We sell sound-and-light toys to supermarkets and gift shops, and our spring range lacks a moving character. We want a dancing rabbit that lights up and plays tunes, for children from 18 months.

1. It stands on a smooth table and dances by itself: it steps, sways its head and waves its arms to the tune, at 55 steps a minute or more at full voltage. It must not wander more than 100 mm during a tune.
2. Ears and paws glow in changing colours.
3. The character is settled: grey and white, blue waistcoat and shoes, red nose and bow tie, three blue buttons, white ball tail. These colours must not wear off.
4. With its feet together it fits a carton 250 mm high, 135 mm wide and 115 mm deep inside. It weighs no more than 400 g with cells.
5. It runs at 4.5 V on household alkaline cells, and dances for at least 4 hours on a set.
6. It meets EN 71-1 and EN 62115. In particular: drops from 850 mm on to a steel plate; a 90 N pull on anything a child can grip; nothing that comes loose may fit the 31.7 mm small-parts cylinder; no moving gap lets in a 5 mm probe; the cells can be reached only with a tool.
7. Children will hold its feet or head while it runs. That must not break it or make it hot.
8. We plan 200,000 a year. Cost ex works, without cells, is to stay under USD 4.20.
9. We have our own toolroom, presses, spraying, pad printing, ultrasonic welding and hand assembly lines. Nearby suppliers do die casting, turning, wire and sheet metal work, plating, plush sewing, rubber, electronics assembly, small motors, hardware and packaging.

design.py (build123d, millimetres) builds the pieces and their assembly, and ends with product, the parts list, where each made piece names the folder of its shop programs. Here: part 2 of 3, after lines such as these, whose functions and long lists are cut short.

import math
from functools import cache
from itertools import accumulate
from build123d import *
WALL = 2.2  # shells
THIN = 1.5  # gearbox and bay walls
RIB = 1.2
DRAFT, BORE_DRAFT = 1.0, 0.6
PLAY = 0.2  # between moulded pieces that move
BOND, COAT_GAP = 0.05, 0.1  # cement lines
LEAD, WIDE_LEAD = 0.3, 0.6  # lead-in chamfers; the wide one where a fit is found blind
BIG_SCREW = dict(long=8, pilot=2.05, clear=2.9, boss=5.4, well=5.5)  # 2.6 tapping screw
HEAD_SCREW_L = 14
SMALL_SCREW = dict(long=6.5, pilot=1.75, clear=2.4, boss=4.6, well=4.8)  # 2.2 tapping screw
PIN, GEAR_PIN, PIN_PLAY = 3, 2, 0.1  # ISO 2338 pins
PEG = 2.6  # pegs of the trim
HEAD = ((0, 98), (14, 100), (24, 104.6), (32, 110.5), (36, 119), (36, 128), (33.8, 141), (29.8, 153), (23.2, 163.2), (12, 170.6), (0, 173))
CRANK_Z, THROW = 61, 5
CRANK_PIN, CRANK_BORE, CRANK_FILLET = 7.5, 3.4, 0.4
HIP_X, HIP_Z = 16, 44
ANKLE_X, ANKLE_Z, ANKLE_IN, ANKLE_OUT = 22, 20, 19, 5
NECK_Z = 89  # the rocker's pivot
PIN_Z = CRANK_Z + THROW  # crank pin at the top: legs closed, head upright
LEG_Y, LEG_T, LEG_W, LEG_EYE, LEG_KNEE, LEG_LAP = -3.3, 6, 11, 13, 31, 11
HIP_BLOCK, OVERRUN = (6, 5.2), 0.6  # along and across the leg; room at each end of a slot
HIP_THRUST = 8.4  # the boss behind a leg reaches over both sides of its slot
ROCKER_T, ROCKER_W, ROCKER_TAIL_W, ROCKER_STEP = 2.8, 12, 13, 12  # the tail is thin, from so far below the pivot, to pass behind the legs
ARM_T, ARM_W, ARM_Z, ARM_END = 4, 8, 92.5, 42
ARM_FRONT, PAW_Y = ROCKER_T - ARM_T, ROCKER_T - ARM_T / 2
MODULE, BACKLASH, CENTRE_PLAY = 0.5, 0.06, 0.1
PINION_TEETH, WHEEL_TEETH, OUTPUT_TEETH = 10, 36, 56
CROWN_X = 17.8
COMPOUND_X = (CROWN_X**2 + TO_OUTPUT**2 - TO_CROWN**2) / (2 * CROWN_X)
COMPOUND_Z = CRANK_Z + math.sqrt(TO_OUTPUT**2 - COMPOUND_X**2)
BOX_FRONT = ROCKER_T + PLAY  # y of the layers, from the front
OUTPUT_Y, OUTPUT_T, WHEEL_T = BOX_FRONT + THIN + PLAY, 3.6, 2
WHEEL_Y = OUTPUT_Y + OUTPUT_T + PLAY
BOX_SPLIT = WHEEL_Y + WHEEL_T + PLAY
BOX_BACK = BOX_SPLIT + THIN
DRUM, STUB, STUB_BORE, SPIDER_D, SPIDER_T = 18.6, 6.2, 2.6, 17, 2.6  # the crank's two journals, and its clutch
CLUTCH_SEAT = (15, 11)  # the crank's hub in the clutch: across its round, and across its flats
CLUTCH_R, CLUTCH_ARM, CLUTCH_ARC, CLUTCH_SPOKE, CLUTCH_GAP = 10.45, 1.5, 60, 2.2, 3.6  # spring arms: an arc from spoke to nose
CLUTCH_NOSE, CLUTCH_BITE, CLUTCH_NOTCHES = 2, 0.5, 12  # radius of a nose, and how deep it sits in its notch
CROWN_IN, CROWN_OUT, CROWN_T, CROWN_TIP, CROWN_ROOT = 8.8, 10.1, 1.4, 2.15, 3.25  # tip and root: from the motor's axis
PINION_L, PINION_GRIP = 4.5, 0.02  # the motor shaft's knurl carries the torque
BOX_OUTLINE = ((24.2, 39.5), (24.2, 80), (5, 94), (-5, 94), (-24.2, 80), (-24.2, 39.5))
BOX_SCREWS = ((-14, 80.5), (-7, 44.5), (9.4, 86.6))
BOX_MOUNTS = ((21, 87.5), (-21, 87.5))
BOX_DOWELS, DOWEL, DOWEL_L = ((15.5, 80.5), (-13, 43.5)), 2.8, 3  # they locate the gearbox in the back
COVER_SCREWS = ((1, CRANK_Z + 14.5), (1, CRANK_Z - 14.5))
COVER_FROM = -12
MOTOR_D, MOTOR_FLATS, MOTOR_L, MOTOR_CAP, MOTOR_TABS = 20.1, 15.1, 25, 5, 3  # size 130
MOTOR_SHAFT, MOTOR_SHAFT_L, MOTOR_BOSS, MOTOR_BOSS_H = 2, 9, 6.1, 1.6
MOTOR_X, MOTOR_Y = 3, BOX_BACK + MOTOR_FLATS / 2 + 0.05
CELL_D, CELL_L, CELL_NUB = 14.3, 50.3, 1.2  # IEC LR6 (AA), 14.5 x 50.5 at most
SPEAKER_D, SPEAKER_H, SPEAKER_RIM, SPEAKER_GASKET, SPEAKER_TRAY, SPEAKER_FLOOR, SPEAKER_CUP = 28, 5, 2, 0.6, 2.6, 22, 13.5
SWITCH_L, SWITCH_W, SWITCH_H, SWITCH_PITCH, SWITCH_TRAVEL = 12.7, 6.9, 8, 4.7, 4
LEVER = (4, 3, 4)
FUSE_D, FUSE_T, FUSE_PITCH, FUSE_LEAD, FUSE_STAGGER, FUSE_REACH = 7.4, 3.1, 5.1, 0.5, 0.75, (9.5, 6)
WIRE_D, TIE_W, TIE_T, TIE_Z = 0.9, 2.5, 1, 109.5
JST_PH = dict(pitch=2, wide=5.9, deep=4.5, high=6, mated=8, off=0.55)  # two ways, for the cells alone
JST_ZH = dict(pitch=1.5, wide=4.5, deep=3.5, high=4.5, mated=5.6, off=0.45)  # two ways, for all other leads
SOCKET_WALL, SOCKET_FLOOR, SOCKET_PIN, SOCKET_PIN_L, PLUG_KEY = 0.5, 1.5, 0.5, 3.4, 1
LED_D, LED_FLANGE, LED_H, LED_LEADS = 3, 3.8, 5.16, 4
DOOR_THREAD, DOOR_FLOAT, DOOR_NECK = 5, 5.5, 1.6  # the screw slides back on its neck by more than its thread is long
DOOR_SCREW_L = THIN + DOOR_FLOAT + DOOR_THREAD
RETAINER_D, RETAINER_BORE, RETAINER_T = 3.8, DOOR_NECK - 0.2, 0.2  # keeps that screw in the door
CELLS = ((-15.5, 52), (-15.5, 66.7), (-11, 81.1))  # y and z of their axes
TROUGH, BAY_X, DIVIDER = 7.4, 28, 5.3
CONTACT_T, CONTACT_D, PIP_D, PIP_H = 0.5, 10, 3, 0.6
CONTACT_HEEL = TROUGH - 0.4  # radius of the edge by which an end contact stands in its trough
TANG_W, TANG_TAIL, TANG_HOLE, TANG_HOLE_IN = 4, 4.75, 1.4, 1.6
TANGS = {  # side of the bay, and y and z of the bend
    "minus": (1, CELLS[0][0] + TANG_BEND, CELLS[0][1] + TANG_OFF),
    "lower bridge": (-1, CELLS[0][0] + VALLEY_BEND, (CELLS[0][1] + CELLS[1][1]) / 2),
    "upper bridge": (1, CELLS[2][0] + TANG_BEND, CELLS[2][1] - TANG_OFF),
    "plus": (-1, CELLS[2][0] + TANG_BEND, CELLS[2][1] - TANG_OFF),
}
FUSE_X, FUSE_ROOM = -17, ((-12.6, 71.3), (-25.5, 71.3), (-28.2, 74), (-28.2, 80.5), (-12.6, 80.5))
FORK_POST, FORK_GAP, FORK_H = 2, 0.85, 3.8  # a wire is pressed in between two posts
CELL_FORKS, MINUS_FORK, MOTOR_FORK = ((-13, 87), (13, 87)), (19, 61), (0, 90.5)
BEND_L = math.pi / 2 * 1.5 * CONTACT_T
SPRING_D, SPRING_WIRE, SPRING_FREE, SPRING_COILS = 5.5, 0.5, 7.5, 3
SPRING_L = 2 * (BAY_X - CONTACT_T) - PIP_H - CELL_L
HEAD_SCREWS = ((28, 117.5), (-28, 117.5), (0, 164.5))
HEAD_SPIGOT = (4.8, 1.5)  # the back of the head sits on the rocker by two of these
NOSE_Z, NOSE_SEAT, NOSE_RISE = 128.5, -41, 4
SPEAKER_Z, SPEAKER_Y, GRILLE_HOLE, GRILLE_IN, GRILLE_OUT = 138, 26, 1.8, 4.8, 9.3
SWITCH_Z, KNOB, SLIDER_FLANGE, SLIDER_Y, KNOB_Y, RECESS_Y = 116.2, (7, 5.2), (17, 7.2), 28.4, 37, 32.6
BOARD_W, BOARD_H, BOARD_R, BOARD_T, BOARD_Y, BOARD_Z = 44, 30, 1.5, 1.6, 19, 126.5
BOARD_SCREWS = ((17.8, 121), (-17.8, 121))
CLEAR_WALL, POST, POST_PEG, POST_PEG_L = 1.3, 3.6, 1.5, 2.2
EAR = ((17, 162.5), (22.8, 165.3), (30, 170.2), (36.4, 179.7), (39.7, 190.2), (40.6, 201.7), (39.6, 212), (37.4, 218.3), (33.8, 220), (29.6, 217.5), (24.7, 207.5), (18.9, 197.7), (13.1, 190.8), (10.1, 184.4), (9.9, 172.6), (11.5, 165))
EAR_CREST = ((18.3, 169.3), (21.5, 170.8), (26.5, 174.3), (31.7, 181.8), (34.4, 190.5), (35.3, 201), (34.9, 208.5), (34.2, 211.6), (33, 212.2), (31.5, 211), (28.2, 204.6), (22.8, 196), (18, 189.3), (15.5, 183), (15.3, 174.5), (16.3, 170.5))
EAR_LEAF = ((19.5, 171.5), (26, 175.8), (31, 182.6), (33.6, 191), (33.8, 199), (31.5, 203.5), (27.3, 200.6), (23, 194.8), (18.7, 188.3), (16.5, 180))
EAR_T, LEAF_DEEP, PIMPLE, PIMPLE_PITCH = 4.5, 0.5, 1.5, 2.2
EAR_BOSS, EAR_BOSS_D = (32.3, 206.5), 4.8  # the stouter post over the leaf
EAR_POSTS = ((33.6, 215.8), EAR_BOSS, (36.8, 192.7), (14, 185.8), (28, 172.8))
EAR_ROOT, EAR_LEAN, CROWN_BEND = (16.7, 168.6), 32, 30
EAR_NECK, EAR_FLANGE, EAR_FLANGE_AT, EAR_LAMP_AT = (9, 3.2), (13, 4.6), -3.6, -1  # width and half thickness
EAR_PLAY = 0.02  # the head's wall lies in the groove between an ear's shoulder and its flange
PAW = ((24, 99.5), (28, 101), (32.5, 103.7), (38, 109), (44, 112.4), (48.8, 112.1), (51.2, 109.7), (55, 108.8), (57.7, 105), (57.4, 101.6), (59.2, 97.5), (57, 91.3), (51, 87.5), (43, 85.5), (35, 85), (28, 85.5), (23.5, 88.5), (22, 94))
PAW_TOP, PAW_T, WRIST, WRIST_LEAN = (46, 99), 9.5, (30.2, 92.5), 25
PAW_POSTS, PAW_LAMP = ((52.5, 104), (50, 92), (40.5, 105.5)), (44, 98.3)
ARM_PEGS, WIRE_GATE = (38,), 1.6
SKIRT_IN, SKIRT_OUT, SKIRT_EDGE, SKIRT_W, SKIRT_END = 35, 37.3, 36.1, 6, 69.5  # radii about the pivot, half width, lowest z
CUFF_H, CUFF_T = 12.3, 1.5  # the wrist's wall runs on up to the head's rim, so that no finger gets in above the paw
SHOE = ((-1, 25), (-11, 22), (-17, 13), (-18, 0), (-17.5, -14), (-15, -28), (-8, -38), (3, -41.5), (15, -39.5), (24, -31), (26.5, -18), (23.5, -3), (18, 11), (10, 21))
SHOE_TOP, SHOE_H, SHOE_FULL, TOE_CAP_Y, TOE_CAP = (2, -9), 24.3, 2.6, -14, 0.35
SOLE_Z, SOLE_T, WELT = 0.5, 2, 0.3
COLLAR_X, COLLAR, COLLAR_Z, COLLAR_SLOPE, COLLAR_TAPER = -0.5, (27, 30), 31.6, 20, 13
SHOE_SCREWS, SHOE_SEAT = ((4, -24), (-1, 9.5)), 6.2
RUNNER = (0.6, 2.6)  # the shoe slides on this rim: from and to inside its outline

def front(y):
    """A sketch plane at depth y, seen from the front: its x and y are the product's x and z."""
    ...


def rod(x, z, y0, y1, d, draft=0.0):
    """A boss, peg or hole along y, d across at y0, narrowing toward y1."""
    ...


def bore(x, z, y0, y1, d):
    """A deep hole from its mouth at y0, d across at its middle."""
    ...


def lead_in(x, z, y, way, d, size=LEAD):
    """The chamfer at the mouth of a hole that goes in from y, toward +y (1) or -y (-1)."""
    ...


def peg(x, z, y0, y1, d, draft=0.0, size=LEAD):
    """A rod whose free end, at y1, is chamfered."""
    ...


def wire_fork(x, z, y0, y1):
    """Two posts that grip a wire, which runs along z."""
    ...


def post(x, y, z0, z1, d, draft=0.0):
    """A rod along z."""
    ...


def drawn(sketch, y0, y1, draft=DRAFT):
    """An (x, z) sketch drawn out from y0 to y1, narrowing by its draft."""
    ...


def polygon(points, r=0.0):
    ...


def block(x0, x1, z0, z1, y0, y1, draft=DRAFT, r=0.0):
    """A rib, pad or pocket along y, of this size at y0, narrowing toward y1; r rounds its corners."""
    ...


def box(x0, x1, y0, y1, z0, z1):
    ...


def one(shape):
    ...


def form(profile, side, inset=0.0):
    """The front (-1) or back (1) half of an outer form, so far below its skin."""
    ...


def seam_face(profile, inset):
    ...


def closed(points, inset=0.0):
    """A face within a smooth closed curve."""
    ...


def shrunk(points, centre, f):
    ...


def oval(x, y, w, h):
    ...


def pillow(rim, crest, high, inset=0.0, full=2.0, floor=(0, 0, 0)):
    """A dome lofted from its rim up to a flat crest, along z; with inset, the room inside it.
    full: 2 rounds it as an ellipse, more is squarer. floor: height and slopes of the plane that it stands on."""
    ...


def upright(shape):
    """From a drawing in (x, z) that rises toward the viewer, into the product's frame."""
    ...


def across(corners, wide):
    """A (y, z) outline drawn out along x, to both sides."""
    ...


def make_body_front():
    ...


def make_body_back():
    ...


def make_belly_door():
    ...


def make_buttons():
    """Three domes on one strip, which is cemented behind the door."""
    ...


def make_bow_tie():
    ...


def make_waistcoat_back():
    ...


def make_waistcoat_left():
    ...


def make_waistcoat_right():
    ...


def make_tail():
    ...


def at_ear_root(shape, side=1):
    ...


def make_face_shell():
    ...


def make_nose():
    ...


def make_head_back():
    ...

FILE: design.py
def make_slider():
    """Its origin is the middle of the flange's inner face; the knob points to +y."""
    socket = BOARD_Y + SWITCH_H + 1.1 - SLIDER_Y
    with BuildPart() as slider:
        add(block(-SLIDER_FLANGE[0] / 2, SLIDER_FLANGE[0] / 2, -SLIDER_FLANGE[1] / 2, SLIDER_FLANGE[1] / 2, 0, RIB, 0, 3))
        add(block(-KNOB[0] / 2, KNOB[0] / 2, -KNOB[1] / 2, KNOB[1] / 2, RIB, KNOB_Y - SLIDER_Y, 1.5, 1.4))
        fillet(slider.faces().sort_by(Axis.Y)[-1].edges(), 0.8)
        add(block(-KNOB[0] / 2, KNOB[0] / 2, -KNOB[1] / 2, KNOB[1] / 2, 0, socket, 0, 0.8))
        wide, high = LEVER[0] / 2 + BOND, LEVER[1] / 2 + BOND  # it takes the lever; the head's wall keeps it on
        add(block(-wide, wide, -high, high, socket, socket + 2.9, 0), mode=Mode.SUBTRACT)
        add(block(-wide - LEAD, wide + LEAD, -high - LEAD, high + LEAD, socket, socket + LEAD, 45), mode=Mode.SUBTRACT)
        add(block(0.4 - wide, wide - 0.4, 0.3 - high, high - 0.3, socket + 2.9, KNOB_Y - SLIDER_Y - 2, 0.6), mode=Mode.SUBTRACT)
    return slider.part


# ======== Ears and paws
def lamp_room(grow=0.0):
    """A 3 mm lamp lies in this, along z, held by its flange."""
    return [Solid.make_cylinder(LED_D / 2 + 0.1 + grow, LED_H + LED_LEADS + 2, Plane((0, 0, -LED_LEADS - 1.5))), Solid.make_cylinder(LED_FLANGE / 2 + 0.1, 1.2, Plane((0, 0, -0.1)))]


def post_ends(spots, pegs):
    """Pegs on one half, their holes in the other; the half lies at -y."""
    return [peg(x, z, 0, POST_PEG_L, POST_PEG) if pegs else rod(x, z, 0, -POST_PEG_L - 0.3, POST_PEG + 0.1) for x, z in spots]


@cache
def ear_half(is_front):
    """A half of the left ear, lying at -y."""
    crown = at_ear_root(rod(0, -CROWN_BEND, 1, -8, 2 * (CROWN_BEND + CLEAR_WALL + 0.3), -DRAFT))
    skin = Solid.make_loft([seam_face(HEAD, -out * math.tan(math.radians(DRAFT))).outer_wire().moved(Pos(0, 0, out)) for out in (-1, 8)], ruled=True)
    room = one(upright(pillow(EAR, EAR_CREST, EAR_T - LEAF_DEEP * is_front, CLEAR_WALL)) - crown)
    with BuildPart() as ear:
        add(upright(pillow(EAR, EAR_CREST, EAR_T)))
        add(upright(skin), mode=Mode.SUBTRACT)  # its shoulder stands on the head
        add(at_ear_root(block(-EAR_NECK[0] / 2, EAR_NECK[0] / 2, EAR_FLANGE_AT - 0.5, 0.8, 0, -EAR_NECK[1])))
        add(one(at_ear_root(block(-EAR_FLANGE[0] / 2, EAR_FLANGE[0] / 2, EAR_FLANGE_AT - 2, 0, 0, -EAR_FLANGE[1])) & form(HEAD, -1, WALL + EAR_PLAY)))  # the flange follows the wall
        add(one(room.cut(*[rod(x, z, 1, -EAR_T, EAR_BOSS_D if (x, z) == EAR_BOSS else POST, -DRAFT) for x, z in EAR_POSTS])), mode=Mode.SUBTRACT)
        add([at_ear_root(s.moved(Pos(0, 0, EAR_LAMP_AT))) for s in lamp_room()], mode=Mode.SUBTRACT)
        add(post_ends(EAR_POSTS, is_front), mode=Mode.ADD if is_front else Mode.SUBTRACT)
        if is_front:  # the sunken leaf, with pimples that scatter the light
            floor, field = LEAF_DEEP - EAR_T, closed(EAR_LEAF, PIMPLE / 2 + 0.2)
            add(drawn(closed(EAR_LEAF), floor, -EAR_T - 1, 0), mode=Mode.SUBTRACT)
            grid = [(EAR_LEAF[0][0] + (i + j % 2 / 2) * PIMPLE_PITCH, EAR_LEAF[0][1] + j * PIMPLE_PITCH * 0.866) for i in range(-2, 8) for j in range(18)]
            add([rod(x, z, floor, floor - 0.45, PIMPLE, 42) for x, z in grid if field.is_inside((x, z, 0))])
    return ear.part


def make_left_ear_front():
    with BuildPart() as ear:
        add(ear_half(True))
    return ear.part


def make_left_ear_back():
    with BuildPart() as ear:
        add(ear_half(False).mirror(Plane.XZ))
    return ear.part


def make_right_ear_front():
    with BuildPart() as ear:
        add(ear_half(True).mirror(Plane.YZ))
    return ear.part


def make_right_ear_back():
    with BuildPart() as ear:
        add(ear_half(False).mirror(Plane.XZ).mirror(Plane.YZ))
    return ear.part


PAW_LAMP_AT = Pos(PAW_LAMP[0], 0, PAW_LAMP[1]) * Rot(0, 90, 0)


def arm_slots(grow=0.0):
    """Room in a paw half for the rocker's arm and for the wires above it."""
    top = ARM_Z + ARM_W / 2 + grow
    return [box(20, WRIST[0] + 5, -ARM_T / 2 - 0.05 - grow, 1, 2 * ARM_Z - top - 0.05, top + 0.05), box(20, WRIST[0] + 3, -1.1 - grow, 1, ARM_Z, top + WIRE_GATE)]


def skirt():
    """A shutter under the paw, round about the rocker's pivot: it fills the armhole wherever the paw stands.."""
    with BuildSketch() as section:
        with BuildLine():
            round_side = TangentArc((SKIRT_OUT, 0), (SKIRT_EDGE, -SKIRT_W), tangent=(-0.03, -1))
            Polyline(round_side @ 1, (SKIRT_IN + 0.1, -SKIRT_W), (SKIRT_IN, 0), round_side @ 0)
        make_face()
    pivot = Axis((0, 0, NECK_Z), (0, 1, 0))
    ring = Solid.revolve(section.face().moved(Pos(0, 0, NECK_Z)).rotate(pivot, -5), 45, pivot)
    return one(ring.split(Plane((0, 0, SKIRT_END)).rotated((-DRAFT, 0, 0)), Keep.TOP))


def paw_half(pegs):
    """A half of the left paw, lying at -y. Turned about z, the two halves make the right paw."""
    crest = shrunk(PAW, PAW_TOP, 0.1)
    at_wrist = Pos(WRIST[0], 0, WRIST[1]) * Rot(0, -WRIST_LEAN, 0)
    wrist = lambda gap: block(-30, gap, -20, 20, -12, 1).moved(at_wrist)
    stands = [rod(x, z, 1, -PAW_T, POST, -0.5) for x, z in PAW_POSTS]
    stands += [rod(x, ARM_Z, -ARM_T / 2 - 0.05, -PAW_T, PEG + 2.4, -0.5) for x in ARM_PEGS]
    stands += [block(PAW_LAMP[0] - 1.1, PAW_LAMP[0] + 2.1, PAW_LAMP[1] - 3.2, PAW_LAMP[1] + 3.2, -PAW_T, 1, 0.5)]
    room = one(upright(pillow(PAW[::-1], crest[::-1], PAW_T, CLEAR_WALL + 0.2)) - wrist(CLEAR_WALL + 0.4))
    with BuildPart() as paw:
        add(upright(pillow(PAW[::-1], crest[::-1], PAW_T)))
        add(block(-1, CUFF_T, 0, CUFF_H, 0, -SKIRT_W).moved(at_wrist))
        add(wrist(0.2), mode=Mode.SUBTRACT)
        add(skirt())
        add(one(room.cut(*stands)), mode=Mode.SUBTRACT)
        add(arm_slots(), mode=Mode.SUBTRACT)
        add([s.moved(PAW_LAMP_AT) for s in lamp_room()], mode=Mode.SUBTRACT)
        add(post_ends(PAW_POSTS, pegs), mode=Mode.ADD if pegs else Mode.SUBTRACT)
        for x in ARM_PEGS:  # through the rocker's arm
            if pegs:
                add(peg(x, ARM_Z, -ARM_T / 2 - 0.05, ARM_T / 2 + 2, PEG + 0.05, BORE_DRAFT))
            else:
                add(rod(x, ARM_Z, 0, -ARM_T / 2 - 2.6, PEG + BOND), mode=Mode.SUBTRACT)
    return paw.part


def make_paw_with_pegs():
    return paw_half(True)


def make_paw_with_holes():
    with BuildPart() as paw:
        add(paw_half(False).mirror(Plane.XZ))
    return paw.part


# ======== Legs and shoes
HIP_WAY = Vector(HIP_X, HIP_Z - PIN_Z).normalized()  # from the crank pin through the left hip, in (x, z)
HIP_ANGLE = math.degrees(math.atan2(HIP_WAY.Y, HIP_WAY.X))
HIP_REACH = math.hypot(HIP_X, HIP_Z - CRANK_Z)
KNEE, FOOT = HIP_WAY * LEG_KNEE, Vector(ANKLE_X, ANKLE_Z - PIN_Z)
SHIN_LEAN = math.degrees(math.atan2(FOOT.X - KNEE.X, KNEE.Y - FOOT.Y))


def bar(points, wide):
    """A round-ended bar along a bent line, in (x, z)."""
    with BuildSketch() as shape:
        for a, b in zip(points, points[1:]):
            with Locations((a + b) / 2):
                SlotCenterToCenter((b - a).length, wide, math.degrees(math.atan2(b.Y - a.Y, b.X - a.X)))
    return shape.face()


def make_leg():
    """The left leg, about its crank eye; turned about z it is the right one. The two eyes are half lapped."""
    with BuildPart() as leg:
        add(drawn(bar([Vector(), KNEE, FOOT], LEG_W), -PLAY / 2, -LEG_T / 2, 0))
        add(drawn(bar([HIP_WAY * (LEG_LAP + LEG_W / 2), KNEE, FOOT], LEG_W), -PLAY / 2, LEG_T / 2, 0))
        add(rod(0, 0, -PLAY / 2, -LEG_T / 2, LEG_EYE))
        add(rod(0, 0, -5, 5, CRANK_PIN + PLAY), mode=Mode.SUBTRACT)
        add(rod(FOOT.X, FOOT.Y, -5, 5, PIN + PLAY), mode=Mode.SUBTRACT)
        with BuildSketch(front(5)):  # the hip block's slot
            with Locations(HIP_WAY * HIP_REACH):
                RectangleRounded(HIP_BLOCK[0] + 2 * (THROW + OVERRUN), HIP_BLOCK[1] + PLAY, 0.6, HIP_ANGLE)
        extrude(amount=10, mode=Mode.SUBTRACT)
        chamfer([edge for face in leg.faces().filter_by(Axis.Y) for hole in face.inner_wires() for edge in hole.edges()], LEAD)
        shin = (FOOT - KNEE).normalized()
        for side in (1, -1):
            add(drawn(bar([KNEE + shin * 5.5, FOOT - shin * 6], LEG_W - 4.4), side * LEG_T / 2, side * 1, 3), mode=Mode.SUBTRACT)
    return leg.part


def make_hip_block():
    """It swivels on the hip pin, and the leg slides over it."""
    with BuildPart() as swivel:
        with BuildSketch(front(LEG_T / 2)):
            RectangleRounded(*HIP_BLOCK, 0.8)
            Circle((PIN + PIN_PLAY) / 2, mode=Mode.SUBTRACT)
        extrude(amount=LEG_T)
        chamfer([edge for face in swivel.faces().filter_by(Axis.Y) for edge in face.edges()], LEAD)
    return swivel.part


SOLE_TOP = SOLE_Z + SOLE_T
SADDLE_Y = tuple(LEG_Y + side * (LEG_T / 2 + PLAY + 0.9) for side in (1, -1))
ANKLE_PIN_L = 12


def shoe_dome(inset=0.0):
    return pillow(SHOE, shrunk(SHOE, SHOE_TOP, 0.1), SHOE_H, inset, SHOE_FULL, (SOLE_TOP, 0, 0))


def collar(inset=0.0):
    grown = lambda z: 2 * (z - 20) * math.tan(math.radians(COLLAR_TAPER)) + 2 * inset
    cone = Solid.make_loft([closed(oval(COLLAR_X, -1, COLLAR[0] - grown(z), COLLAR[1] - grown(z))).outer_wire().moved(Pos(0, 0, z)) for z in (14 - inset, 42)], ruled=True)
    return one(cone.split(Plane((0, 0, COLLAR_Z - inset)).rotated((0, -COLLAR_SLOPE, 0)), Keep.BOTTOM))


def leg_mouth():
    """The slot in the collar: its ends are the ankle's stops."""
    corners = []
    for side, reach in ((1, 4), (1, 22), (-1, 22), (-1, 4)):
        lean = math.radians(SHIN_LEAN + (-ANKLE_OUT if side > 0 else ANKLE_IN))
        corners.append((side * LEG_W / 2 * math.cos(lean) - reach * math.sin(lean), ANKLE_Z + reach * math.cos(lean) + side * LEG_W / 2 * math.sin(lean)))
    return drawn(polygon(corners), LEG_Y - LEG_T / 2 - PLAY, LEG_Y + LEG_T / 2 + PLAY, 0)


def fin(x0, x1, y0, y1, z0, z1, draft=0.5):
    """A rib along z, narrowing from z0 to z1."""
    return block(x0, x1, -y1, -y0, z0, z1, draft).rotate(Axis.X, 90)


@cache
def make_left_shoe():
    """Its origin is on the floor, under the ankle."""
    stands = [post(x, y, SHOE_SEAT, 40, BIG_SCREW["boss"], -0.5) for x, y in SHOE_SCREWS]
    stands += [fin(-4.5, 4.5, y - 0.9, y + 0.9, 38, ANKLE_Z) for y in SADDLE_Y]  # bearings of the ankle pin
    room = one(shoe_dome(WALL).fuse(collar(WALL)))
    with BuildPart() as shoe:
        add(shoe_dome())
        add(one(shoe_dome(-TOE_CAP).split(Plane((0, TOE_CAP_Y, SHOE_H)).rotated((84, 0, 8)), Keep.TOP)))
        add(collar())
        add(one(room.cut(*stands)), mode=Mode.SUBTRACT)
        add([leg_mouth(), rod(0, ANKLE_Z, LEG_Y - ANKLE_PIN_L / 2, LEG_Y + ANKLE_PIN_L / 2, PIN + PIN_PLAY)], mode=Mode.SUBTRACT)
        add([post(x, y, SHOE_SEAT, SHOE_SEAT + (13 if y < 0 else 11), BIG_SCREW["pilot"] + 0.06, BORE_DRAFT) for x, y in SHOE_SCREWS], mode=Mode.SUBTRACT)
    return shoe.part


def make_right_shoe():
    with BuildPart() as shoe:
        add(make_left_shoe().mirror(Plane.YZ))
    return shoe.part


def runner():
    """A hard, smooth rim under the sole, ramped on both sides. It lies so far out that the shoe slides before it tips."""
    ramp = lambda inset, grow: Solid.make_loft([closed(SHOE, inset).outer_wire(), closed(SHOE, inset + grow).outer_wire().moved(Pos(0, 0, SOLE_Z))], ruled=True)
    return one(ramp(RUNNER[0], -2 * SOLE_Z) - ramp(RUNNER[1], SOLE_Z))


@cache
def make_left_sole():
    with BuildPart() as sole:
        extrude(closed(SHOE, -WELT - TOE_CAP).moved(Pos(0, 0, SOLE_Z)), SOLE_T, dir=(0, 0, 1))
        spigot = Face(closed(SHOE, WALL + 0.25).outer_wire(), [closed(SHOE, WALL + 0.25 + RIB).outer_wire()])
        extrude(spigot.moved(Pos(0, 0, SOLE_TOP)), 1.6, dir=(0, 0, 1))
        chamfer(sole.faces().sort_by(Axis.Z)[-1].outer_wire().edges(), LEAD)
        add([post(x, y, SOLE_TOP, SHOE_SEAT, BIG_SCREW["well"] + 3, DRAFT) for x, y in SHOE_SCREWS])
        for y, out in zip(SADDLE_Y, (1, -1)):  # saddles under the ankle pin, and ribs across its ends
            add(fin(-4.5, 4.5, y - 0.9, y + 0.9, SOLE_TOP, ANKLE_Z - 0.1))
            add(fin(-0.8, 0.8, *sorted((y, y + out * 5)), SOLE_TOP, ANKLE_Z - 1.8))
            add(fin(-0.6, 0.6, *sorted((LEG_Y + out * (ANKLE_PIN_L / 2 + 0.05), y + out * 4.7)), ANKLE_Z - 1.9, ANKLE_Z + 1))
        add(rod(0, ANKLE_Z, LEG_Y - ANKLE_PIN_L / 2, LEG_Y + ANKLE_PIN_L / 2, PIN + PIN_PLAY), mode=Mode.SUBTRACT)
        add([post(x, y, 0, SHOE_SEAT - WALL, BIG_SCREW["well"] + 0.2, DRAFT) for x, y in SHOE_SCREWS], mode=Mode.SUBTRACT)
        add([post(x, y, 0, SHOE_SEAT, BIG_SCREW["clear"]) for x, y in SHOE_SCREWS], mode=Mode.SUBTRACT)
        add(runner())
    return sole.part


def make_right_sole():
    with BuildPart() as sole:
        add(make_left_sole().mirror(Plane.YZ))
    return sole.part


# ======== Drive
def gear_face(teeth, turn=0.0):
    """Involute teeth of 20 degrees; one points at the angle turn."""
    pitch = MODULE * teeth / 2
    base, root, tip = pitch * math.cos(math.radians(20)), pitch - 1.25 * MODULE, pitch + MODULE
    involute = lambda r: math.tan(a := math.acos(min(base / r, 1))) - a
    half = lambda r: (math.pi * MODULE / 2 - BACKLASH) / (2 * pitch) + involute(pitch) - involute(r)
    start, edges = max(base, root), []
    for k in range(teeth):
        mid = math.radians(turn) + 2 * math.pi * k / teeth
        at = lambda r, side, mid=mid: Vector(r * math.cos(mid + side * half(r)), r * math.sin(mid + side * half(r)))
        for side in (-1, 1):
            edges.append(Edge.make_three_point_arc(at(start, side), at((start + tip) / 2, side), at(tip, side)))
            if root < start:
                edges.append(Edge.make_line(at(root, side), at(start, side)))
        edges += [Edge.make_line(at(tip, -1), at(tip, 1)), Edge.make_line(at(root, 1), at(root, -1, mid + 2 * math.pi / teeth))]
    return Face(Wire(edges))


def bearing(x0, z0, x1, z1):
    return math.degrees(math.atan2(z1 - z0, x1 - x0))


def meshed(teeth, turn, way, other):
    """The turn of a gear of other teeth that lies toward way from a gear at turn."""
    return way + 180 + 180 / other + (way - turn) * teeth / other


COMPOUND_PINION_TURN = meshed(OUTPUT_TEETH, 0, bearing(0, CRANK_Z, COMPOUND_X, COMPOUND_Z), PINION_TEETH)
CROWN_PINION_TURN = meshed(WHEEL_TEETH, 0, bearing(COMPOUND_X, COMPOUND_Z, CROWN_X, CRANK_Z), PINION_TEETH)
CLUTCH_BORE = CLUTCH_R + CLUTCH_ARM / 2 + PLAY  # radius
CLUTCH_NOSE_R = CLUTCH_BORE + CLUTCH_BITE - CLUTCH_NOSE
CROWN_Y = MOTOR_Y - CROWN_ROOT  # of the crown's root face
PINION_X = CROWN_X - CROWN_OUT - 1.7


def make_motor_pinion():
    with BuildPart() as pinion:
        extrude(gear_face(PINION_TEETH), PINION_L, dir=(0, 0, 1))
        Hole((MOTOR_SHAFT - PINION_GRIP) / 2)
        chamfer(pinion.faces().sort_by(Axis.Z)[0].inner_wires()[0].edges(), LEAD)
    return pinion.part


def crown_tooth():
    """A face gear's tooth on +x: its flanks lean more toward the rim."""
    sections = []
    for r in (CROWN_IN, (CROWN_IN + CROWN_OUT) / 2, CROWN_OUT):
        rolls, base = r * PINION_TEETH / WHEEL_TEETH, MODULE * PINION_TEETH / 2 * math.cos(math.radians(20))
        angle = math.acos(base / rolls)
        pinion = 2 * rolls * (math.pi / (2 * PINION_TEETH) + math.tan(math.radians(20)) - math.radians(20) - math.tan(angle) + angle)
        half = lambda below: (2 * math.pi * r / WHEEL_TEETH - pinion - BACKLASH) / 2 + (below - rolls) * math.tan(angle)
        top, low = half(CROWN_TIP), half(CROWN_ROOT)
        sections.append(Wire.make_polygon([(r, 0, -low), (r, 0, low), (r, CROWN_ROOT - CROWN_TIP, top), (r, CROWN_ROOT - CROWN_TIP, -top)]))
    return Solid.make_loft(sections, ruled=True)


def make_crown_gear():
    """Its origin is the root face of the crown, whose teeth point to +y."""
    with BuildPart() as gear:
        add(rod(0, 0, 0, -CROWN_T, 2 * CROWN_OUT + 0.3))
        tooth = crown_tooth()
        add([tooth.rotate(Axis.Y, 360 * k / WHEEL_TEETH) for k in range(WHEEL_TEETH)])
        add(drawn(gear_face(PINION_TEETH, CROWN_PINION_TURN), -CROWN_T, WHEEL_Y - CROWN_Y, 0))
        add(rod(0, 0, 0, CROWN_ROOT - PLAY, 4.4, DRAFT))
        add([rod(0, 0, -20, 20, GEAR_PIN + PIN_PLAY), lead_in(0, 0, WHEEL_Y - CROWN_Y, 1, GEAR_PIN + PIN_PLAY)], mode=Mode.SUBTRACT)
    return gear.part


def make_compound_gear():
    """Its origin is the wheel's front face."""
    with BuildPart() as gear:
        add(drawn(gear_face(WHEEL_TEETH), 0, WHEEL_T, 0))
        add(drawn(gear_face(PINION_TEETH, COMPOUND_PINION_TURN), 0, OUTPUT_Y - WHEEL_Y, 0))
        add([rod(0, 0, -20, 20, GEAR_PIN + PIN_PLAY), lead_in(0, 0, OUTPUT_Y - WHEEL_Y, 1, GEAR_PIN + PIN_PLAY)], mode=Mode.SUBTRACT)
    return gear.part


def make_output_gear():
    """A toothed cup, notched inside for the crank's clutch. Its origin is its front face.
    Its mouth is chamfered wider than the noses stand, so it goes on at any angle, and they drop in as it turns."""
    with BuildPart() as gear:
        add(drawn(gear_face(OUTPUT_TEETH), 0, OUTPUT_T, 0))
        with BuildSketch(front(0)):
            Circle(CLUTCH_BORE)
            with PolarLocations(CLUTCH_NOSE_R, CLUTCH_NOTCHES):
                Circle(CLUTCH_NOSE + 0.05)
        extrude(amount=-SPIDER_T - 0.05, mode=Mode.SUBTRACT)
        add([rod(0, 0, -20, 20, STUB + PIN_PLAY), lead_in(0, 0, 0, 1, 2 * CLUTCH_BORE, CLUTCH_BITE + PLAY)], mode=Mode.SUBTRACT)
    return gear.part


CRANK_TIP = LEG_Y - LEG_T / 2 - OUTPUT_Y


def clutch_seat(grip=0.0):
    """The hub behind the crank's drum. The clutch grips it all round, and its two flats carry the torque."""
    with BuildSketch() as seat:
        Circle((CLUTCH_SEAT[0] - grip) / 2)
        Rectangle(CLUTCH_SEAT[1] - grip, SPIDER_D, mode=Mode.INTERSECT)
    return seat.face()


def make_clutch():
    """Four spring arms on a ring, which is pressed on the crank. Its origin is the output gear's front face.
    Two arms point each way round, so the clutch slips alike in both directions: at about 75 mN m, where the dance takes about 20, and 30 at most."""
    with BuildPart() as clutch:
        with BuildSketch(front(0)):
            with PolarLocations(CLUTCH_NOSE_R, 2, CLUTCH_ARC):
                Circle(CLUTCH_NOSE)
            mirror(about=Plane.XZ)
            Circle(CLUTCH_R + CLUTCH_ARM / 2)
            Circle(CLUTCH_R - CLUTCH_ARM / 2, mode=Mode.SUBTRACT)
            Rectangle(CLUTCH_GAP, 2 * CLUTCH_BORE, mode=Mode.SUBTRACT)
            Circle(SPIDER_D / 2)
            Rectangle(2 * CLUTCH_R, CLUTCH_SPOKE)
            add(clutch_seat(PINION_GRIP), mode=Mode.SUBTRACT)
        extrude(amount=-SPIDER_T)
        chamfer(clutch.faces().sort_by(Axis.Y)[0].inner_wires()[0].edges(), LEAD)
    return clutch.part


def make_crank():
    """Crank pin, drum journal, the clutch's seat and the rear journal, cast in one. Its origin is the output gear's front face."""
    face, end = BOX_FRONT - 0.1 - OUTPUT_Y, BOX_BACK - 0.3 - OUTPUT_Y
    with BuildPart() as crank:
        add(rod(0, 0, 0, face, DRUM))
        add(peg(0, THROW, face, CRANK_TIP, CRANK_PIN + 0.06, BORE_DRAFT, WIDE_LEAD))
        fillet([edge for edge in crank.edges().filter_by(GeomType.CIRCLE) if abs(edge.center().Y - face) < 0.01 and edge.radius < DRUM / 4], CRANK_FILLET)
        add(drawn(clutch_seat(), 0, SPIDER_T, 0))  # also the web from journal to pin
        add(peg(0, 0, SPIDER_T, end, STUB + 0.04, BORE_DRAFT, WIDE_LEAD))
        add([bore(0, THROW, SPIDER_T, CRANK_TIP + 2, CRANK_BORE - 0.1), bore(0, 0, end, 0, STUB_BORE)], mode=Mode.SUBTRACT)
    return crank.part


HIP_PINS = ((HIP_X, HIP_Z), (-HIP_X, HIP_Z))
COMPOUND_PIN_Y, COMPOUND_PIN_L, CROWN_PIN_Y, CROWN_PIN_L = 2.6, 10, 5, 18
HIP_PIN_Y, HIP_PIN_L, NECK_PIN_Y, NECK_PIN_L = -9.8, 20, -5.5, 16


def make_gearbox_front():
    inside = BOX_FRONT + THIN
    with BuildPart() as tray:
        add(drawn(polygon(BOX_OUTLINE, 4.5), BOX_SPLIT, BOX_FRONT))
        add(drawn(Face(polygon(BOX_OUTLINE, 4.5).outer_wire().offset_2d(-THIN)), BOX_SPLIT, inside), mode=Mode.SUBTRACT)
        add([rod(x, z, inside - 0.5, BOX_SPLIT, SMALL_SCREW["boss"] + 0.2, DRAFT) for x, z in BOX_SCREWS])
        add([rod(x, z, inside - 0.5, BOX_SPLIT, PIN + 4.4, DRAFT) for x, z in (*HIP_PINS, (0, NECK_Z))])
        add([rod(x, z, BOX_FRONT, LEG_Y + LEG_T / 2 + PLAY, HIP_THRUST, DRAFT) for x, z in HIP_PINS])  # the legs bear on these
        add(rod(CROWN_X, CRANK_Z, inside, WHEEL_Y - PLAY, GEAR_PIN + 2.6, DRAFT))
        add(rod(COMPOUND_X, COMPOUND_Z, BOX_FRONT, COMPOUND_PIN_Y - 1.1, GEAR_PIN + 2.2, DRAFT))
        holes = [rod(0, CRANK_Z, 0, BOX_SPLIT, DRUM + PLAY)]
        holes += [rod(x, z, BOX_SPLIT, -0.1, PIN + 0.28, BORE_DRAFT) for x, z in (*HIP_PINS, (0, NECK_Z))]
        holes += [bore(x, z, BOX_SPLIT, inside - 0.4, SMALL_SCREW["pilot"]) for x, z in BOX_SCREWS]
        holes += [rod(CROWN_X, CRANK_Z, BOX_SPLIT, CROWN_PIN_Y - 0.1, GEAR_PIN + BOND), rod(COMPOUND_X, COMPOUND_Z, BOX_SPLIT, COMPOUND_PIN_Y - 0.1, GEAR_PIN + BOND)]
        holes += [lead_in(0, CRANK_Z, inside, -1, DRUM + PLAY), lead_in(CROWN_X, CRANK_Z, WHEEL_Y - PLAY, -1, GEAR_PIN + BOND), lead_in(COMPOUND_X, COMPOUND_Z, inside, -1, GEAR_PIN + BOND)]
        holes += [lead_in(x, z, y, 1, PIN + 0.06) for x, z, y in ((0, NECK_Z, BOX_FRONT), *[(x, z, LEG_Y + LEG_T / 2 + PLAY) for x, z in HIP_PINS])]
        add(holes, mode=Mode.SUBTRACT)
    return tray.part


CRADLE = MOTOR_D / 2 + 0.15  # half the width of the motor's bed


def along_motor(x0, x1, d):
    return Solid.make_cylinder(d / 2, x1 - x0, Plane((x0, MOTOR_Y, CRANK_Z), x_dir=(0, 0, 1), z_dir=(1, 0, 0)))

def make_gearbox_back():
    guard, rear = CROWN_OUT + 0.6, MOTOR_X - MOTOR_L - 0.15
    with BuildPart() as plate:
        with BuildSketch(front(BOX_SPLIT)):
            add(polygon(BOX_OUTLINE, 4.5))
            with Locations((CROWN_X, CRANK_Z)):
                Circle(guard + THIN + 0.1)
            with Locations((rear + 1, CRANK_Z)):
                RectangleRounded(6, 2 * CRADLE + 4, 1.5)
            for x, z in BOX_MOUNTS:
                with Locations((x * 0.86, z - 2.5)):
                    SlotCenterToCenter(math.hypot(x * 0.28, 5), 6, bearing(0, 0, x * 0.28, 5))
        extrude(amount=-THIN)
        add(rod(CROWN_X, CRANK_Z, BOX_BACK, MOTOR_Y, 2 * (guard + THIN), DRAFT))
        add(block(rear - THIN, MOTOR_X + THIN + 0.2, CRANK_Z - CRADLE - THIN, CRANK_Z + CRADLE + THIN, BOX_BACK, MOTOR_Y))
        add(block(MOTOR_X, CROWN_X - guard + 1, CRANK_Z - 5, CRANK_Z + 5, BOX_BACK, MOTOR_Y))  # ties the bed to the crown's guard
        add([rod(x, z, BOX_BACK, MOTOR_Y, SMALL_SCREW["boss"] + 0.6, DRAFT) for x, z in COVER_SCREWS])
        (x, high), (_, low) = COVER_SCREWS
        add(block(x - 2.5, x + 2.5, low, high, BOX_BACK, MOTOR_Y))  # ties the bosses to the motor's bed
        add(rod(CROWN_X, CRANK_Z, MOTOR_Y, BOX_BACK, 2 * guard, DRAFT), mode=Mode.SUBTRACT)
        add(block(rear, MOTOR_X + 0.1, CRANK_Z - CRADLE, CRANK_Z + CRADLE, MOTOR_Y, BOX_BACK, 0.55), mode=Mode.SUBTRACT)  # bed of a size 130 motor
        add(block(rear - 3, rear + 0.5, CRANK_Z - CRADLE + 0.5, CRANK_Z + CRADLE - 0.5, MOTOR_Y, MOTOR_Y - 3.5), mode=Mode.SUBTRACT)  # clears its terminals
        add([along_motor(MOTOR_X - 1, MOTOR_X + 2, MOTOR_BOSS + 0.1), along_motor(MOTOR_X + MOTOR_BOSS_H, CROWN_X - 6, 7)], mode=Mode.SUBTRACT)
        add(rod(0, CRANK_Z, BOX_SPLIT, OUTPUT_Y + OUTPUT_T + PLAY, STUB + 3, DRAFT))
        add(rod(COMPOUND_X, COMPOUND_Z, BOX_BACK, CROWN_Y - CROWN_T - 0.6, GEAR_PIN + 2.4, DRAFT))
        add([peg(x, z, BOX_SPLIT, HIP_PIN_Y + HIP_PIN_L + 0.1, PIN + 0.2, size=0.2) for x, z in HIP_PINS])  # locate the plate, and stop the hip pins
        add([rod(x, z, BOX_BACK, BOX_BACK + DOWEL_L, DOWEL + 2.8, DRAFT) for x, z in BOX_DOWELS])
        add(wire_fork(*MOTOR_FORK, BOX_BACK, BOX_BACK + FORK_H))  # the motor's wires are held here, behind the rocker's pivot
        holes = [rod(0, CRANK_Z, 0, BOX_BACK, STUB + PLAY), rod(CROWN_X, CRANK_Z, 0, BOX_BACK, 6.8)]
        holes += [rod(COMPOUND_X, COMPOUND_Z, 0, COMPOUND_PIN_Y + COMPOUND_PIN_L + 0.1, GEAR_PIN + BOND)]
        holes += [rod(x, z, 0, BOX_BACK, SMALL_SCREW["clear"]) for x, z in BOX_SCREWS + BOX_MOUNTS]
        holes += [bore(x, z, MOTOR_Y, BOX_BACK + 0.5, SMALL_SCREW["pilot"]) for x, z in COVER_SCREWS]
        holes += [cut for x, z in BOX_DOWELS for cut in (rod(x, z, BOX_BACK, MOTOR_Y, DOWEL + PLAY), lead_in(x, z, BOX_BACK + DOWEL_L, -1, DOWEL + PLAY))]
        holes += [lead_in(0, CRANK_Z, OUTPUT_Y + OUTPUT_T + PLAY, 1, STUB + PLAY), lead_in(COMPOUND_X, COMPOUND_Z, BOX_SPLIT, 1, GEAR_PIN + BOND)]
        add(holes, mode=Mode.SUBTRACT)
    return plate.part


def make_motor_cover():
    top, can = MOTOR_Y + THIN, MOTOR_Y + MOTOR_FLATS / 2 + 0.05
    shaft_end = MOTOR_X + MOTOR_SHAFT_L + 0.6
    with BuildPart() as cover:
        with BuildSketch(front(MOTOR_Y)):
            with Locations((CROWN_X, CRANK_Z)):
                Circle(CROWN_OUT + 2)
            with Locations(((COVER_FROM + CROWN_X - 3) / 2, CRANK_Z)):
                Rectangle(CROWN_X - 3 - COVER_FROM, 2 * CRADLE + 2 * THIN + 0.2)
            with Locations((COVER_SCREWS[0][0], CRANK_Z)):
                SlotCenterToCenter(COVER_SCREWS[0][1] - COVER_SCREWS[1][1], 6, 90)
        extrude(amount=-THIN)
        add(block(COVER_FROM, MOTOR_X + THIN + 0.1, CRANK_Z - CRADLE - THIN, CRANK_Z + CRADLE + THIN, top, can + THIN))
        add(block(MOTOR_X, shaft_end + THIN, CRANK_Z - 5, CRANK_Z + 5, top, MOTOR_Y + 3.5 + THIN))
        add(rod(CROWN_X, CRANK_Z, top, CROWN_PIN_Y + CROWN_PIN_L + 1.3, GEAR_PIN + 2.6, DRAFT))
        add(block(COVER_FROM - 2, MOTOR_X + 0.1, CRANK_Z - CRADLE, CRANK_Z + CRADLE, MOTOR_Y, can, 0.55), mode=Mode.SUBTRACT)
        add([along_motor(MOTOR_X - 1, MOTOR_X + 2, MOTOR_BOSS + 0.1), block(MOTOR_X + MOTOR_BOSS_H, shaft_end, CRANK_Z - 3.6, CRANK_Z + 3.6, MOTOR_Y, MOTOR_Y + 3.5)], mode=Mode.SUBTRACT)
        holes = [rod(x, z, MOTOR_Y, top, SMALL_SCREW["clear"]) for x, z in COVER_SCREWS]
        holes += [rod(CROWN_X, CRANK_Z, MOTOR_Y, CROWN_PIN_Y + CROWN_PIN_L + 0.1, GEAR_PIN + BOND), lead_in(CROWN_X, CRANK_Z, MOTOR_Y, 1, GEAR_PIN + BOND)]
        add(holes, mode=Mode.SUBTRACT)
    return cover.part


def make_rocker():
    """Slotted tail, two arms for the paws, and the neck post with its crossbar. Its origin is the pivot."""
    reach, (head_x, head_z) = NECK_Z - CRANK_Z, HEAD_SCREWS[0]
    arm, top = ARM_Z - NECK_Z, head_z - NECK_Z
    with BuildPart() as rocker:
        with BuildSketch(front(ARM_FRONT)):
            add(bar([Vector(0, -reach - THROW - OVERRUN), Vector()], ROCKER_TAIL_W))
            add(bar([Vector(), Vector(0, top - 3)], ROCKER_W))
            for side in (1, -1):
                add(bar([Vector(), Vector(side * 24, arm), Vector(side * (ARM_END - ARM_W / 2), arm)], ARM_W))
            add(bar([Vector(-head_x, top), Vector(head_x, top)], 7))
            fillet([v for v in vertices() if min(abs(abs(v.X) - w / 2) for w in (ROCKER_W, ROCKER_TAIL_W)) < 0.01 and -8 < v.Y < top - 3.2], 2)
            add(bar([Vector(0, -reach - THROW - OVERRUN), Vector(0, -reach + THROW + OVERRUN)], CRANK_PIN + PLAY), mode=Mode.SUBTRACT)
            with Locations((head_x, top), (-head_x, top)):
                Circle(BIG_SCREW["clear"] / 2, mode=Mode.SUBTRACT)
            with Locations(*[(side * x, arm) for x in ARM_PEGS for side in (1, -1)]):
                Circle((PEG + BOND + PLAY) / 2, mode=Mode.SUBTRACT)
        extrude(amount=-ARM_T)
        add(across([(ARM_FRONT, 3 - ROCKER_STEP), (0, -ROCKER_STEP), (0, -2 * reach), (ARM_FRONT, -2 * reach)], ROCKER_TAIL_W), mode=Mode.SUBTRACT)
        add(rod(0, 0, ARM_FRONT, -2, PIN + 3.4, DRAFT))
        add(rod(0, 0, ROCKER_T, -2, PIN + PIN_PLAY), mode=Mode.SUBTRACT)
        add([rod(side * head_x, top, ROCKER_T, ROCKER_T - HEAD_SPIGOT[1] - PLAY, HEAD_SPIGOT[0] + PLAY) for side in (1, -1)], mode=Mode.SUBTRACT)
        chamfer([edge for hole in rocker.faces().sort_by(Axis.Y)[-1].inner_wires() for edge in hole.edges()], LEAD)
    return rocker.part


# ======== Contacts and board
def on_wall(cell, side, y, z):
    """A place on a side wall of the bay, as the contact at that cell sees it."""
    return y - CELLS[cell][0], side * (CELLS[cell][1] - z)


# Where the tang's bend begins, and the other cell's axis of a bridge
END_CONTACT = (on_wall(0, *TANGS["minus"]), None)
LOWER_BRIDGE = (on_wall(0, *TANGS["lower bridge"]), on_wall(0, -1, *CELLS[1]))
UPPER_BRIDGE = (on_wall(1, *TANGS["upper bridge"]), on_wall(1, 1, *CELLS[2]))


def contact_flat(tang, second):
    """A contact in the flat, about one cell's axis, with its tang along +x."""
    spots, root, tip = [Vector()] + ([Vector(*second)] if second else []), second[0] if second else 0, tang[0] + TANG_TAIL
    with BuildSketch() as flat:
        if second:
            add(bar(spots, CONTACT_D))
        else:
            Circle(CONTACT_HEEL)
            Rectangle(2 * TROUGH, CONTACT_D, mode=Mode.INTERSECT)
            with Locations((0, tang[1])):
                Rectangle(TROUGH, CONTACT_D, align=(Align.MIN, Align.MIN), mode=Mode.INTERSECT)
            fillet(vertices().group_by(Axis.Y)[-1].sort_by(Axis.X)[-1], 1)
            Circle(CONTACT_D / 2)
        with Locations(((root + tip) / 2, tang[1])):
            Rectangle(tip - root, TANG_W)
        fillet([v for v in vertices() if abs(abs(v.Y - tang[1]) - TANG_W / 2) < 0.01 and v.X > root + 1], 0.6)
        if not second:
            with Locations((tip - TANG_HOLE_IN, tang[1])):
                Circle(TANG_HOLE / 2, mode=Mode.SUBTRACT)  # for the wire
    return flat.face(), spots


def contact_blank(tang, second):
    flat, spots = contact_flat(tang, second)
    with BuildPart() as plate:
        extrude(flat, CONTACT_T, dir=(0, 0, 1))
        for level, mode in ((CONTACT_T, Mode.ADD), (0, Mode.SUBTRACT)):  # a pip meets the cell's nub, or centres the spring
            add([Solid.make_cone(PIP_D / 2 + PIP_H, PIP_D / 2, PIP_H, Plane((s.X, s.Y, level))) for s in spots], mode=mode)
    return plate.part


def contact(tang, second):
    """As fitted: the tang is bent over behind the bay."""
    blank, (bend, y) = contact_blank(tang, second), tang
    beyond = lambda x: box(x, x + 2 * TANG_TAIL, y - TANG_W, y + TANG_W, -1, 2)
    hinge, root = Axis((bend, y, 2 * CONTACT_T), (0, -1, 0)), Face.make_rect(TANG_W, CONTACT_T, Plane((bend, y, CONTACT_T / 2), x_dir=(0, 1, 0), z_dir=(1, 0, 0)))
    with BuildPart() as plate:
        add(blank)
        add(beyond(bend), mode=Mode.SUBTRACT)
        add(Solid.revolve(root, 90, hinge))
        add(one(blank & beyond(bend + BEND_L)).translate((-BEND_L, 0, 0)).rotate(hinge, 90))
    return plate.part


def make_end_contact():
    return contact(*END_CONTACT)


def make_lower_bridge():
    return contact(*LOWER_BRIDGE)


def make_upper_bridge():
    return contact(*UPPER_BRIDGE)


def make_cell_spring():
    with BuildPart() as spring:
        with BuildSketch():
            Circle(SPRING_D / 2)
            Circle(SPRING_D / 2 - SPRING_WIRE, mode=Mode.SUBTRACT)
        extrude(amount=SPRING_L)
    return spring.part


SOCKET_HOLE, SWITCH_HOLE, BOARD_HOLE = 0.75, 1.6, 2.4
SOCKETS_Z = 127  # in one row, above the rocker's crossbar and in reach from the front
SOCKETS = {"right ear": -18.2, "right paw": -12.4, "motor": -6.6, "cells": 0, "speaker": 6.6, "left paw": 12.4, "left ear": 18.2}  # x of each


def socket_kind(lead):
    return JST_PH if lead == "cells" else JST_ZH


def socket_pins(lead):
    """Pins 1 and 2, about the board's middle."""
    return [(SOCKETS[lead] + side * socket_kind(lead)["pitch"] / 2, SOCKETS_Z - BOARD_Z) for side in (-1, 1)]


def make_board():
    with BuildPart() as board:
        with BuildSketch():
            RectangleRounded(BOARD_W, BOARD_H, BOARD_R)
            with Locations(*[(x, z - BOARD_Z) for x, z in BOARD_SCREWS]):
                Circle(BOARD_HOLE / 2, mode=Mode.SUBTRACT)
            with Locations((0, SWITCH_Z - BOARD_Z)), GridLocations(SWITCH_PITCH, 1, 3, 1):
                Circle(SWITCH_HOLE / 2, mode=Mode.SUBTRACT)
            with Locations(*[pin for lead in SOCKETS for pin in socket_pins(lead)]):
                Circle(SOCKET_HOLE / 2, mode=Mode.SUBTRACT)
        extrude(amount=BOARD_T)
    return board.part


# ======== Bought parts
UP, DOWN = (Align.CENTER, Align.CENTER, Align.MIN), (Align.CENTER, Align.CENTER, Align.MAX)


def make_motor():
    with BuildPart() as motor:
        for less, top, long in ((0, 0, MOTOR_L - MOTOR_CAP), (1, MOTOR_CAP - MOTOR_L, MOTOR_CAP)):  # can and end cap
            with BuildSketch(Plane.XY.offset(top)):
                Circle((MOTOR_D - less) / 2)
                Rectangle(MOTOR_D + 1, MOTOR_FLATS - less, mode=Mode.INTERSECT)
            extrude(amount=-long)
        fillet(motor.faces().sort_by(Axis.Z)[-1].edges(), 0.9)
        Cylinder(MOTOR_BOSS / 2, MOTOR_BOSS_H, align=UP)
        Cylinder(MOTOR_SHAFT / 2 + 0.02, 2 * MOTOR_BOSS_H + 2, mode=Mode.SUBTRACT)
        with Locations((0, 0, -MOTOR_L)):
            Cylinder(MOTOR_BOSS / 2, MOTOR_TABS / 2, align=DOWN)
            with GridLocations(MOTOR_D * 0.66, 1, 2, 1):
                Box(0.4, 2, MOTOR_TABS, align=DOWN)
    return motor.part


def make_motor_shaft():
    """Its end is knurled to 2.1, and cuts its own splines in the pinion."""
    with BuildPart() as shaft:
        with Locations((0, 0, -MOTOR_BOSS_H - 0.9)):
            Cylinder(MOTOR_SHAFT / 2, MOTOR_SHAFT_L + MOTOR_BOSS_H + 0.9, align=UP)
        chamfer(shaft.edges().group_by(Axis.Z)[-1], 0.2)
    return shaft.part


def make_speaker_basket():
    a, b, g = SPEAKER_D / 2 - SPEAKER_RIM - 0.8, SPEAKER_FLOOR / 2, -SPEAKER_GASKET
    with BuildPart() as basket:
        with BuildSketch(Plane.XZ):
            Polygon((0, -SPEAKER_TRAY - 0.5), (b + 0.4, -SPEAKER_TRAY - 0.5), (a + 0.5, g - 0.5), (SPEAKER_D / 2, g - 0.5), (SPEAKER_D / 2, g), (a, g), (b, -SPEAKER_TRAY), (0, -SPEAKER_TRAY), align=None)
        revolve(axis=Axis.Z)
        with PolarLocations((SPEAKER_CUP + SPEAKER_FLOOR) / 4, 6):
            Hole(1.1)
        with Locations((0, 0, -SPEAKER_H)):
            Cylinder(SPEAKER_CUP / 2, SPEAKER_H - SPEAKER_TRAY, align=UP)
        fillet(basket.edges().group_by(Axis.Z)[0], 0.5)
    return basket.part


def make_speaker_cone():
    a, g, c, low = SPEAKER_D / 2 - SPEAKER_RIM - 0.02, -SPEAKER_GASKET, SPEAKER_CUP * 0.36, 0.6 - SPEAKER_TRAY
    with BuildPart() as cone:
        with BuildSketch(Plane.XZ):
            line = [(0, low + c / 4), (c, low), (a - 2.8, g), (a, g)]
            Polygon(*line, *[(r, z + 0.25) for r, z in line[::-1]], align=None)
        revolve(axis=Axis.Z)
    return cone.part


def make_speaker_gasket():
    with BuildPart() as gasket:
        Cylinder(SPEAKER_D / 2, SPEAKER_GASKET, align=DOWN)
        Hole(SPEAKER_D / 2 - SPEAKER_RIM)
    return gasket.part


SPEAKER_TAG = ((SPEAKER_FLOOR + SPEAKER_CUP) / 4, SPEAKER_TRAY + 0.5)  # radius and depth of its solder tags


def make_speaker_terminals():
    with BuildPart() as terminals:
        with Locations((0, -SPEAKER_TAG[0], -SPEAKER_TAG[1])):
            Box(5.1, 3.6, 0.6, align=DOWN)
            with Locations((-1.35, 0, -0.6), (1.35, 0, -0.6)):
                Cylinder(1.1, 0.2, align=DOWN)
    return terminals.part


def make_switch_body():
    with BuildPart() as body:
        Box(SWITCH_L - 0.4, SWITCH_W - 0.4, SWITCH_H, align=UP)
        with Locations((0, 0, SWITCH_H)):
            Box(SWITCH_L, SWITCH_W, SWITCH_H - 0.8, align=DOWN)
            Box(LEVER[0] + SWITCH_TRAVEL + 0.2, LEVER[1] + 0.2, 1, align=DOWN, mode=Mode.SUBTRACT)
        with GridLocations(SWITCH_PITCH, 1, 3, 1):
            Box(1.2, 0.4, 3.2, align=DOWN)
    return body.part


def make_switch_lever():
    with BuildPart() as lever:
        with Locations((-SWITCH_TRAVEL / 2, 0, SWITCH_H - 0.95)):
            Box(LEVER[0], LEVER[1], LEVER[2] + 0.95, align=UP)
    return lever.part


def make_lamp():
    with BuildPart() as lamp:
        Cylinder(LED_D / 2, LED_H, align=UP)
        fillet(lamp.edges().group_by(Axis.Z)[-1], LED_D / 2 - 0.15)
        Cylinder(LED_FLANGE / 2, 1, align=UP)
        Box(LED_D, 0.5, LED_LEADS, align=DOWN)
    return lamp.part


def make_socket(kind):
    """A top-entry header with a keyway. Its origin lies between its pins, on the board."""
    with BuildPart() as socket:
        with Locations((0, -kind["off"], 0)):
            Box(kind["wide"], kind["deep"], kind["high"], align=UP)
        with Locations((0, -kind["off"], SOCKET_FLOOR)):
            Box(kind["wide"] - 2 * SOCKET_WALL, kind["deep"] - 2 * SOCKET_WALL, kind["high"], align=UP, mode=Mode.SUBTRACT)
        with Locations((0, 0, SOCKET_FLOOR)):
            Box(PLUG_KEY + PLAY, kind["deep"], kind["high"], align=(Align.CENTER, Align.MIN, Align.MIN), mode=Mode.SUBTRACT)
        with GridLocations(kind["pitch"], 1, 2, 1):
            Cylinder(SOCKET_PIN / 2, SOCKET_PIN_L, align=DOWN)
    return socket.part


def make_plug(kind):
    """Its housing, as it sits in the socket: a friction fit, with a key and a rim to pull on."""
    with BuildPart() as plug:
        with Locations((0, -kind["off"], SOCKET_FLOOR)):
            Box(kind["wide"] - 2 * SOCKET_WALL + 0.02, kind["deep"] - 2 * SOCKET_WALL + 0.02, kind["mated"] - SOCKET_FLOOR, align=UP)
        chamfer(plug.edges().group_by(Axis.Z)[0], LEAD)
        with Locations((0, 0, SOCKET_FLOOR + 1)):
            Box(PLUG_KEY, kind["deep"] / 2 - kind["off"], kind["mated"] - SOCKET_FLOOR - 1, align=(Align.CENTER, Align.MIN, Align.MIN))
        with Locations((0, -kind["off"], kind["mated"])):
            Box(kind["wide"], kind["deep"], 0.7, align=DOWN)
    return plug.part


def make_fuse():
    """A disc across y, with a lead on each face; they are cut short, toward -x."""
    with BuildPart() as fuse:
        Cylinder(FUSE_D / 2, FUSE_T, rotation=(90, 0, 0))
        fillet(fuse.edges().filter_by(GeomType.CIRCLE), 1.2)
        for side, reach in zip((1, -1), FUSE_REACH):
            add(Solid.make_cylinder(FUSE_LEAD / 2, reach, Plane((0, -side * FUSE_STAGGER, side * FUSE_PITCH / 2), z_dir=(-1, 0, 0))))
    return fuse.part


def make_cable_tie():
    """Drawn tight round the neck post, the two wires on its front and the six on its back."""
    deep = ARM_T + 2 * (WIRE_D + 0.1)
    with BuildPart() as tie:
        with BuildSketch():
            RectangleRounded(ROCKER_W + 2 * TIE_T, deep + 2 * TIE_T, TIE_T)
            Rectangle(ROCKER_W, deep, mode=Mode.SUBTRACT)
        extrude(amount=TIE_W / 2, both=True)
        with Locations((ROCKER_W / 2 - 2, -deep / 2 - TIE_T - 1.5, 0)):
            Box(4.4, 3.2, 4.4)
    return tie.part


def make_cell():
    with BuildPart() as cell:
        Cylinder(CELL_D / 2, CELL_L - CELL_NUB, align=UP)
        chamfer(cell.edges().filter_by(GeomType.CIRCLE), 0.4)
        Cylinder(2.55, CELL_L, align=UP)
    return cell.part


def make_pin(d, long):
    with BuildPart() as pin:
        Cylinder(d / 2, long, align=UP)
        chamfer(pin.edges().filter_by(GeomType.CIRCLE), d / 10)
    return pin.part


def make_screw(d, long):
    """A pan head tapping screw with a cross recess."""
    with BuildPart() as screw:
        with BuildSketch(Plane.XZ):
            Polygon((0, -long), (0.1 * d, -long), (d / 2, 0.8 * d - long), (d / 2, 0), (0.95 * d, 0), (0.95 * d, 0.48 * d), (0.63 * d, 0.83 * d), (0, 0.83 * d), align=None)
        revolve(axis=Axis.Z)
        with BuildSketch(Plane.XY.offset(0.83 * d)):
            Rectangle(d, 0.22 * d)
            Rectangle(0.22 * d, d)
        extrude(amount=-0.4 * d, mode=Mode.SUBTRACT)
    return screw.part


def make_door_screw():
    """A blunt tapping screw with a long neck."""
    with BuildPart() as screw:
        add(make_screw(2.2, DOOR_SCREW_L))
        add(Solid.make_cylinder(1.2, DOOR_SCREW_L, Plane((0, 0, -DOOR_SCREW_L))), mode=Mode.SUBTRACT)
        Cylinder(DOOR_NECK / 2, DOOR_SCREW_L, align=DOWN)
        with Locations((0, 0, DOOR_THREAD - DOOR_SCREW_L)):
            Cylinder(1.1, DOOR_THREAD, align=DOWN)
        chamfer(screw.edges().group_by(Axis.Z)[0], LEAD)
    return screw.part


def make_retainer():
    """Its four tongues spring over the screw's thread, and grip the neck behind it."""
    with BuildPart() as washer:
        with BuildSketch():
            Circle(RETAINER_D / 2)
            Circle(RETAINER_BORE / 2, mode=Mode.SUBTRACT)
            Rectangle(RETAINER_D - 1, 0.3, mode=Mode.SUBTRACT)
            Rectangle(0.3, RETAINER_D - 1, mode=Mode.SUBTRACT)
        extrude(amount=RETAINER_T)
    return washer.part


# ======== Places
def toward(x, y, z, way, x_dir=None):
    """A place whose z points that way."""
    return Plane((x, y, z), x_dir=x_dir or ((0, 1, 0) if way[0] else (1, 0, 0)), z_dir=way).location


FORE, AFT = (0, -1, 0), (0, 1, 0)
TURNED = Rot(0, 0, 180)
MOTOR_AT = toward(MOTOR_X, MOTOR_Y, CRANK_Z, (1, 0, 0), (0, 0, 1))
SPEAKER_AT = toward(0, SPEAKER_Y, SPEAKER_Z, AFT)
SWITCH_AT, SWITCH_ON = toward(0, BOARD_Y, SWITCH_Z, AFT, (-1, 0, 0)), SWITCH_TRAVEL / 2
PAW_AT = [Pos(0, PAW_Y, 0), Pos(0, PAW_Y, 0) * TURNED]
EAR_LAMPS = [Pos(side * EAR_ROOT[0], 0, EAR_ROOT[1]) * Rot(0, side * EAR_LEAN, 0) * Pos(0, 0, EAR_LAMP_AT) for side in (1, -1)]
TANG_X = BAY_X - 2 * CONTACT_T - (TANG_TAIL - TANG_HOLE_IN - BEND_L)  # the hole of a bent tang
FUSE_AT = Vector(FUSE_X, TANGS["plus"][1] + 2 * CONTACT_T + FUSE_LEAD / 2 + FUSE_STAGGER, TANGS["plus"][2] - FUSE_PITCH / 2)
ZH_LEADS = [lead for lead in SOCKETS if lead != "cells"]


def on_board(lead):
    return toward(SOCKETS[lead], BOARD_Y - BOARD_T, SOCKETS_Z, FORE)


def on_bay_wall(side, cell, off=0.0):
    return toward(side * (BAY_X - off), *CELLS[cell], (-side, 0, 0))


if __name__ == "__main__":
    big_screw, head_screw, small_screw = make_screw(2.6, BIG_SCREW["long"]), make_screw(2.6, HEAD_SCREW_L), make_screw(2.2, SMALL_SCREW["long"])
    hip_pin, ankle_pin, lamp, cell, spring = make_pin(PIN, HIP_PIN_L), make_pin(PIN, ANKLE_PIN_L), make_lamp(), make_cell(), make_cell_spring()
    leg, hip_block, end_contact, socket, plug = make_leg(), make_hip_block(), make_end_contact(), make_socket(JST_ZH), make_plug(JST_ZH)
    paw_with_pegs, paw_with_holes = make_paw_with_pegs(), make_paw_with_holes()
    assembly = Compound(children=[
        make_body_back(),  # Body back-1
        make_body_front(),  # Body front-1
        make_belly_door(),  # Belly door-1
        make_buttons(),  # Buttons-1
        make_bow_tie(),  # Bow tie-1
        make_waistcoat_back(),  # Waistcoat back-1
        make_waistcoat_left(),  # Waistcoat left-1
        make_waistcoat_right(),  # Waistcoat right-1
        make_tail(),  # Tail-1
        make_face_shell(),  # Face shell-1
        make_head_back(),  # Head back-1
        Pos(0, NOSE_SEAT - BOND, NOSE_Z) * make_nose(),  # Nose-1
        make_left_ear_front(),  # Left ear front-1
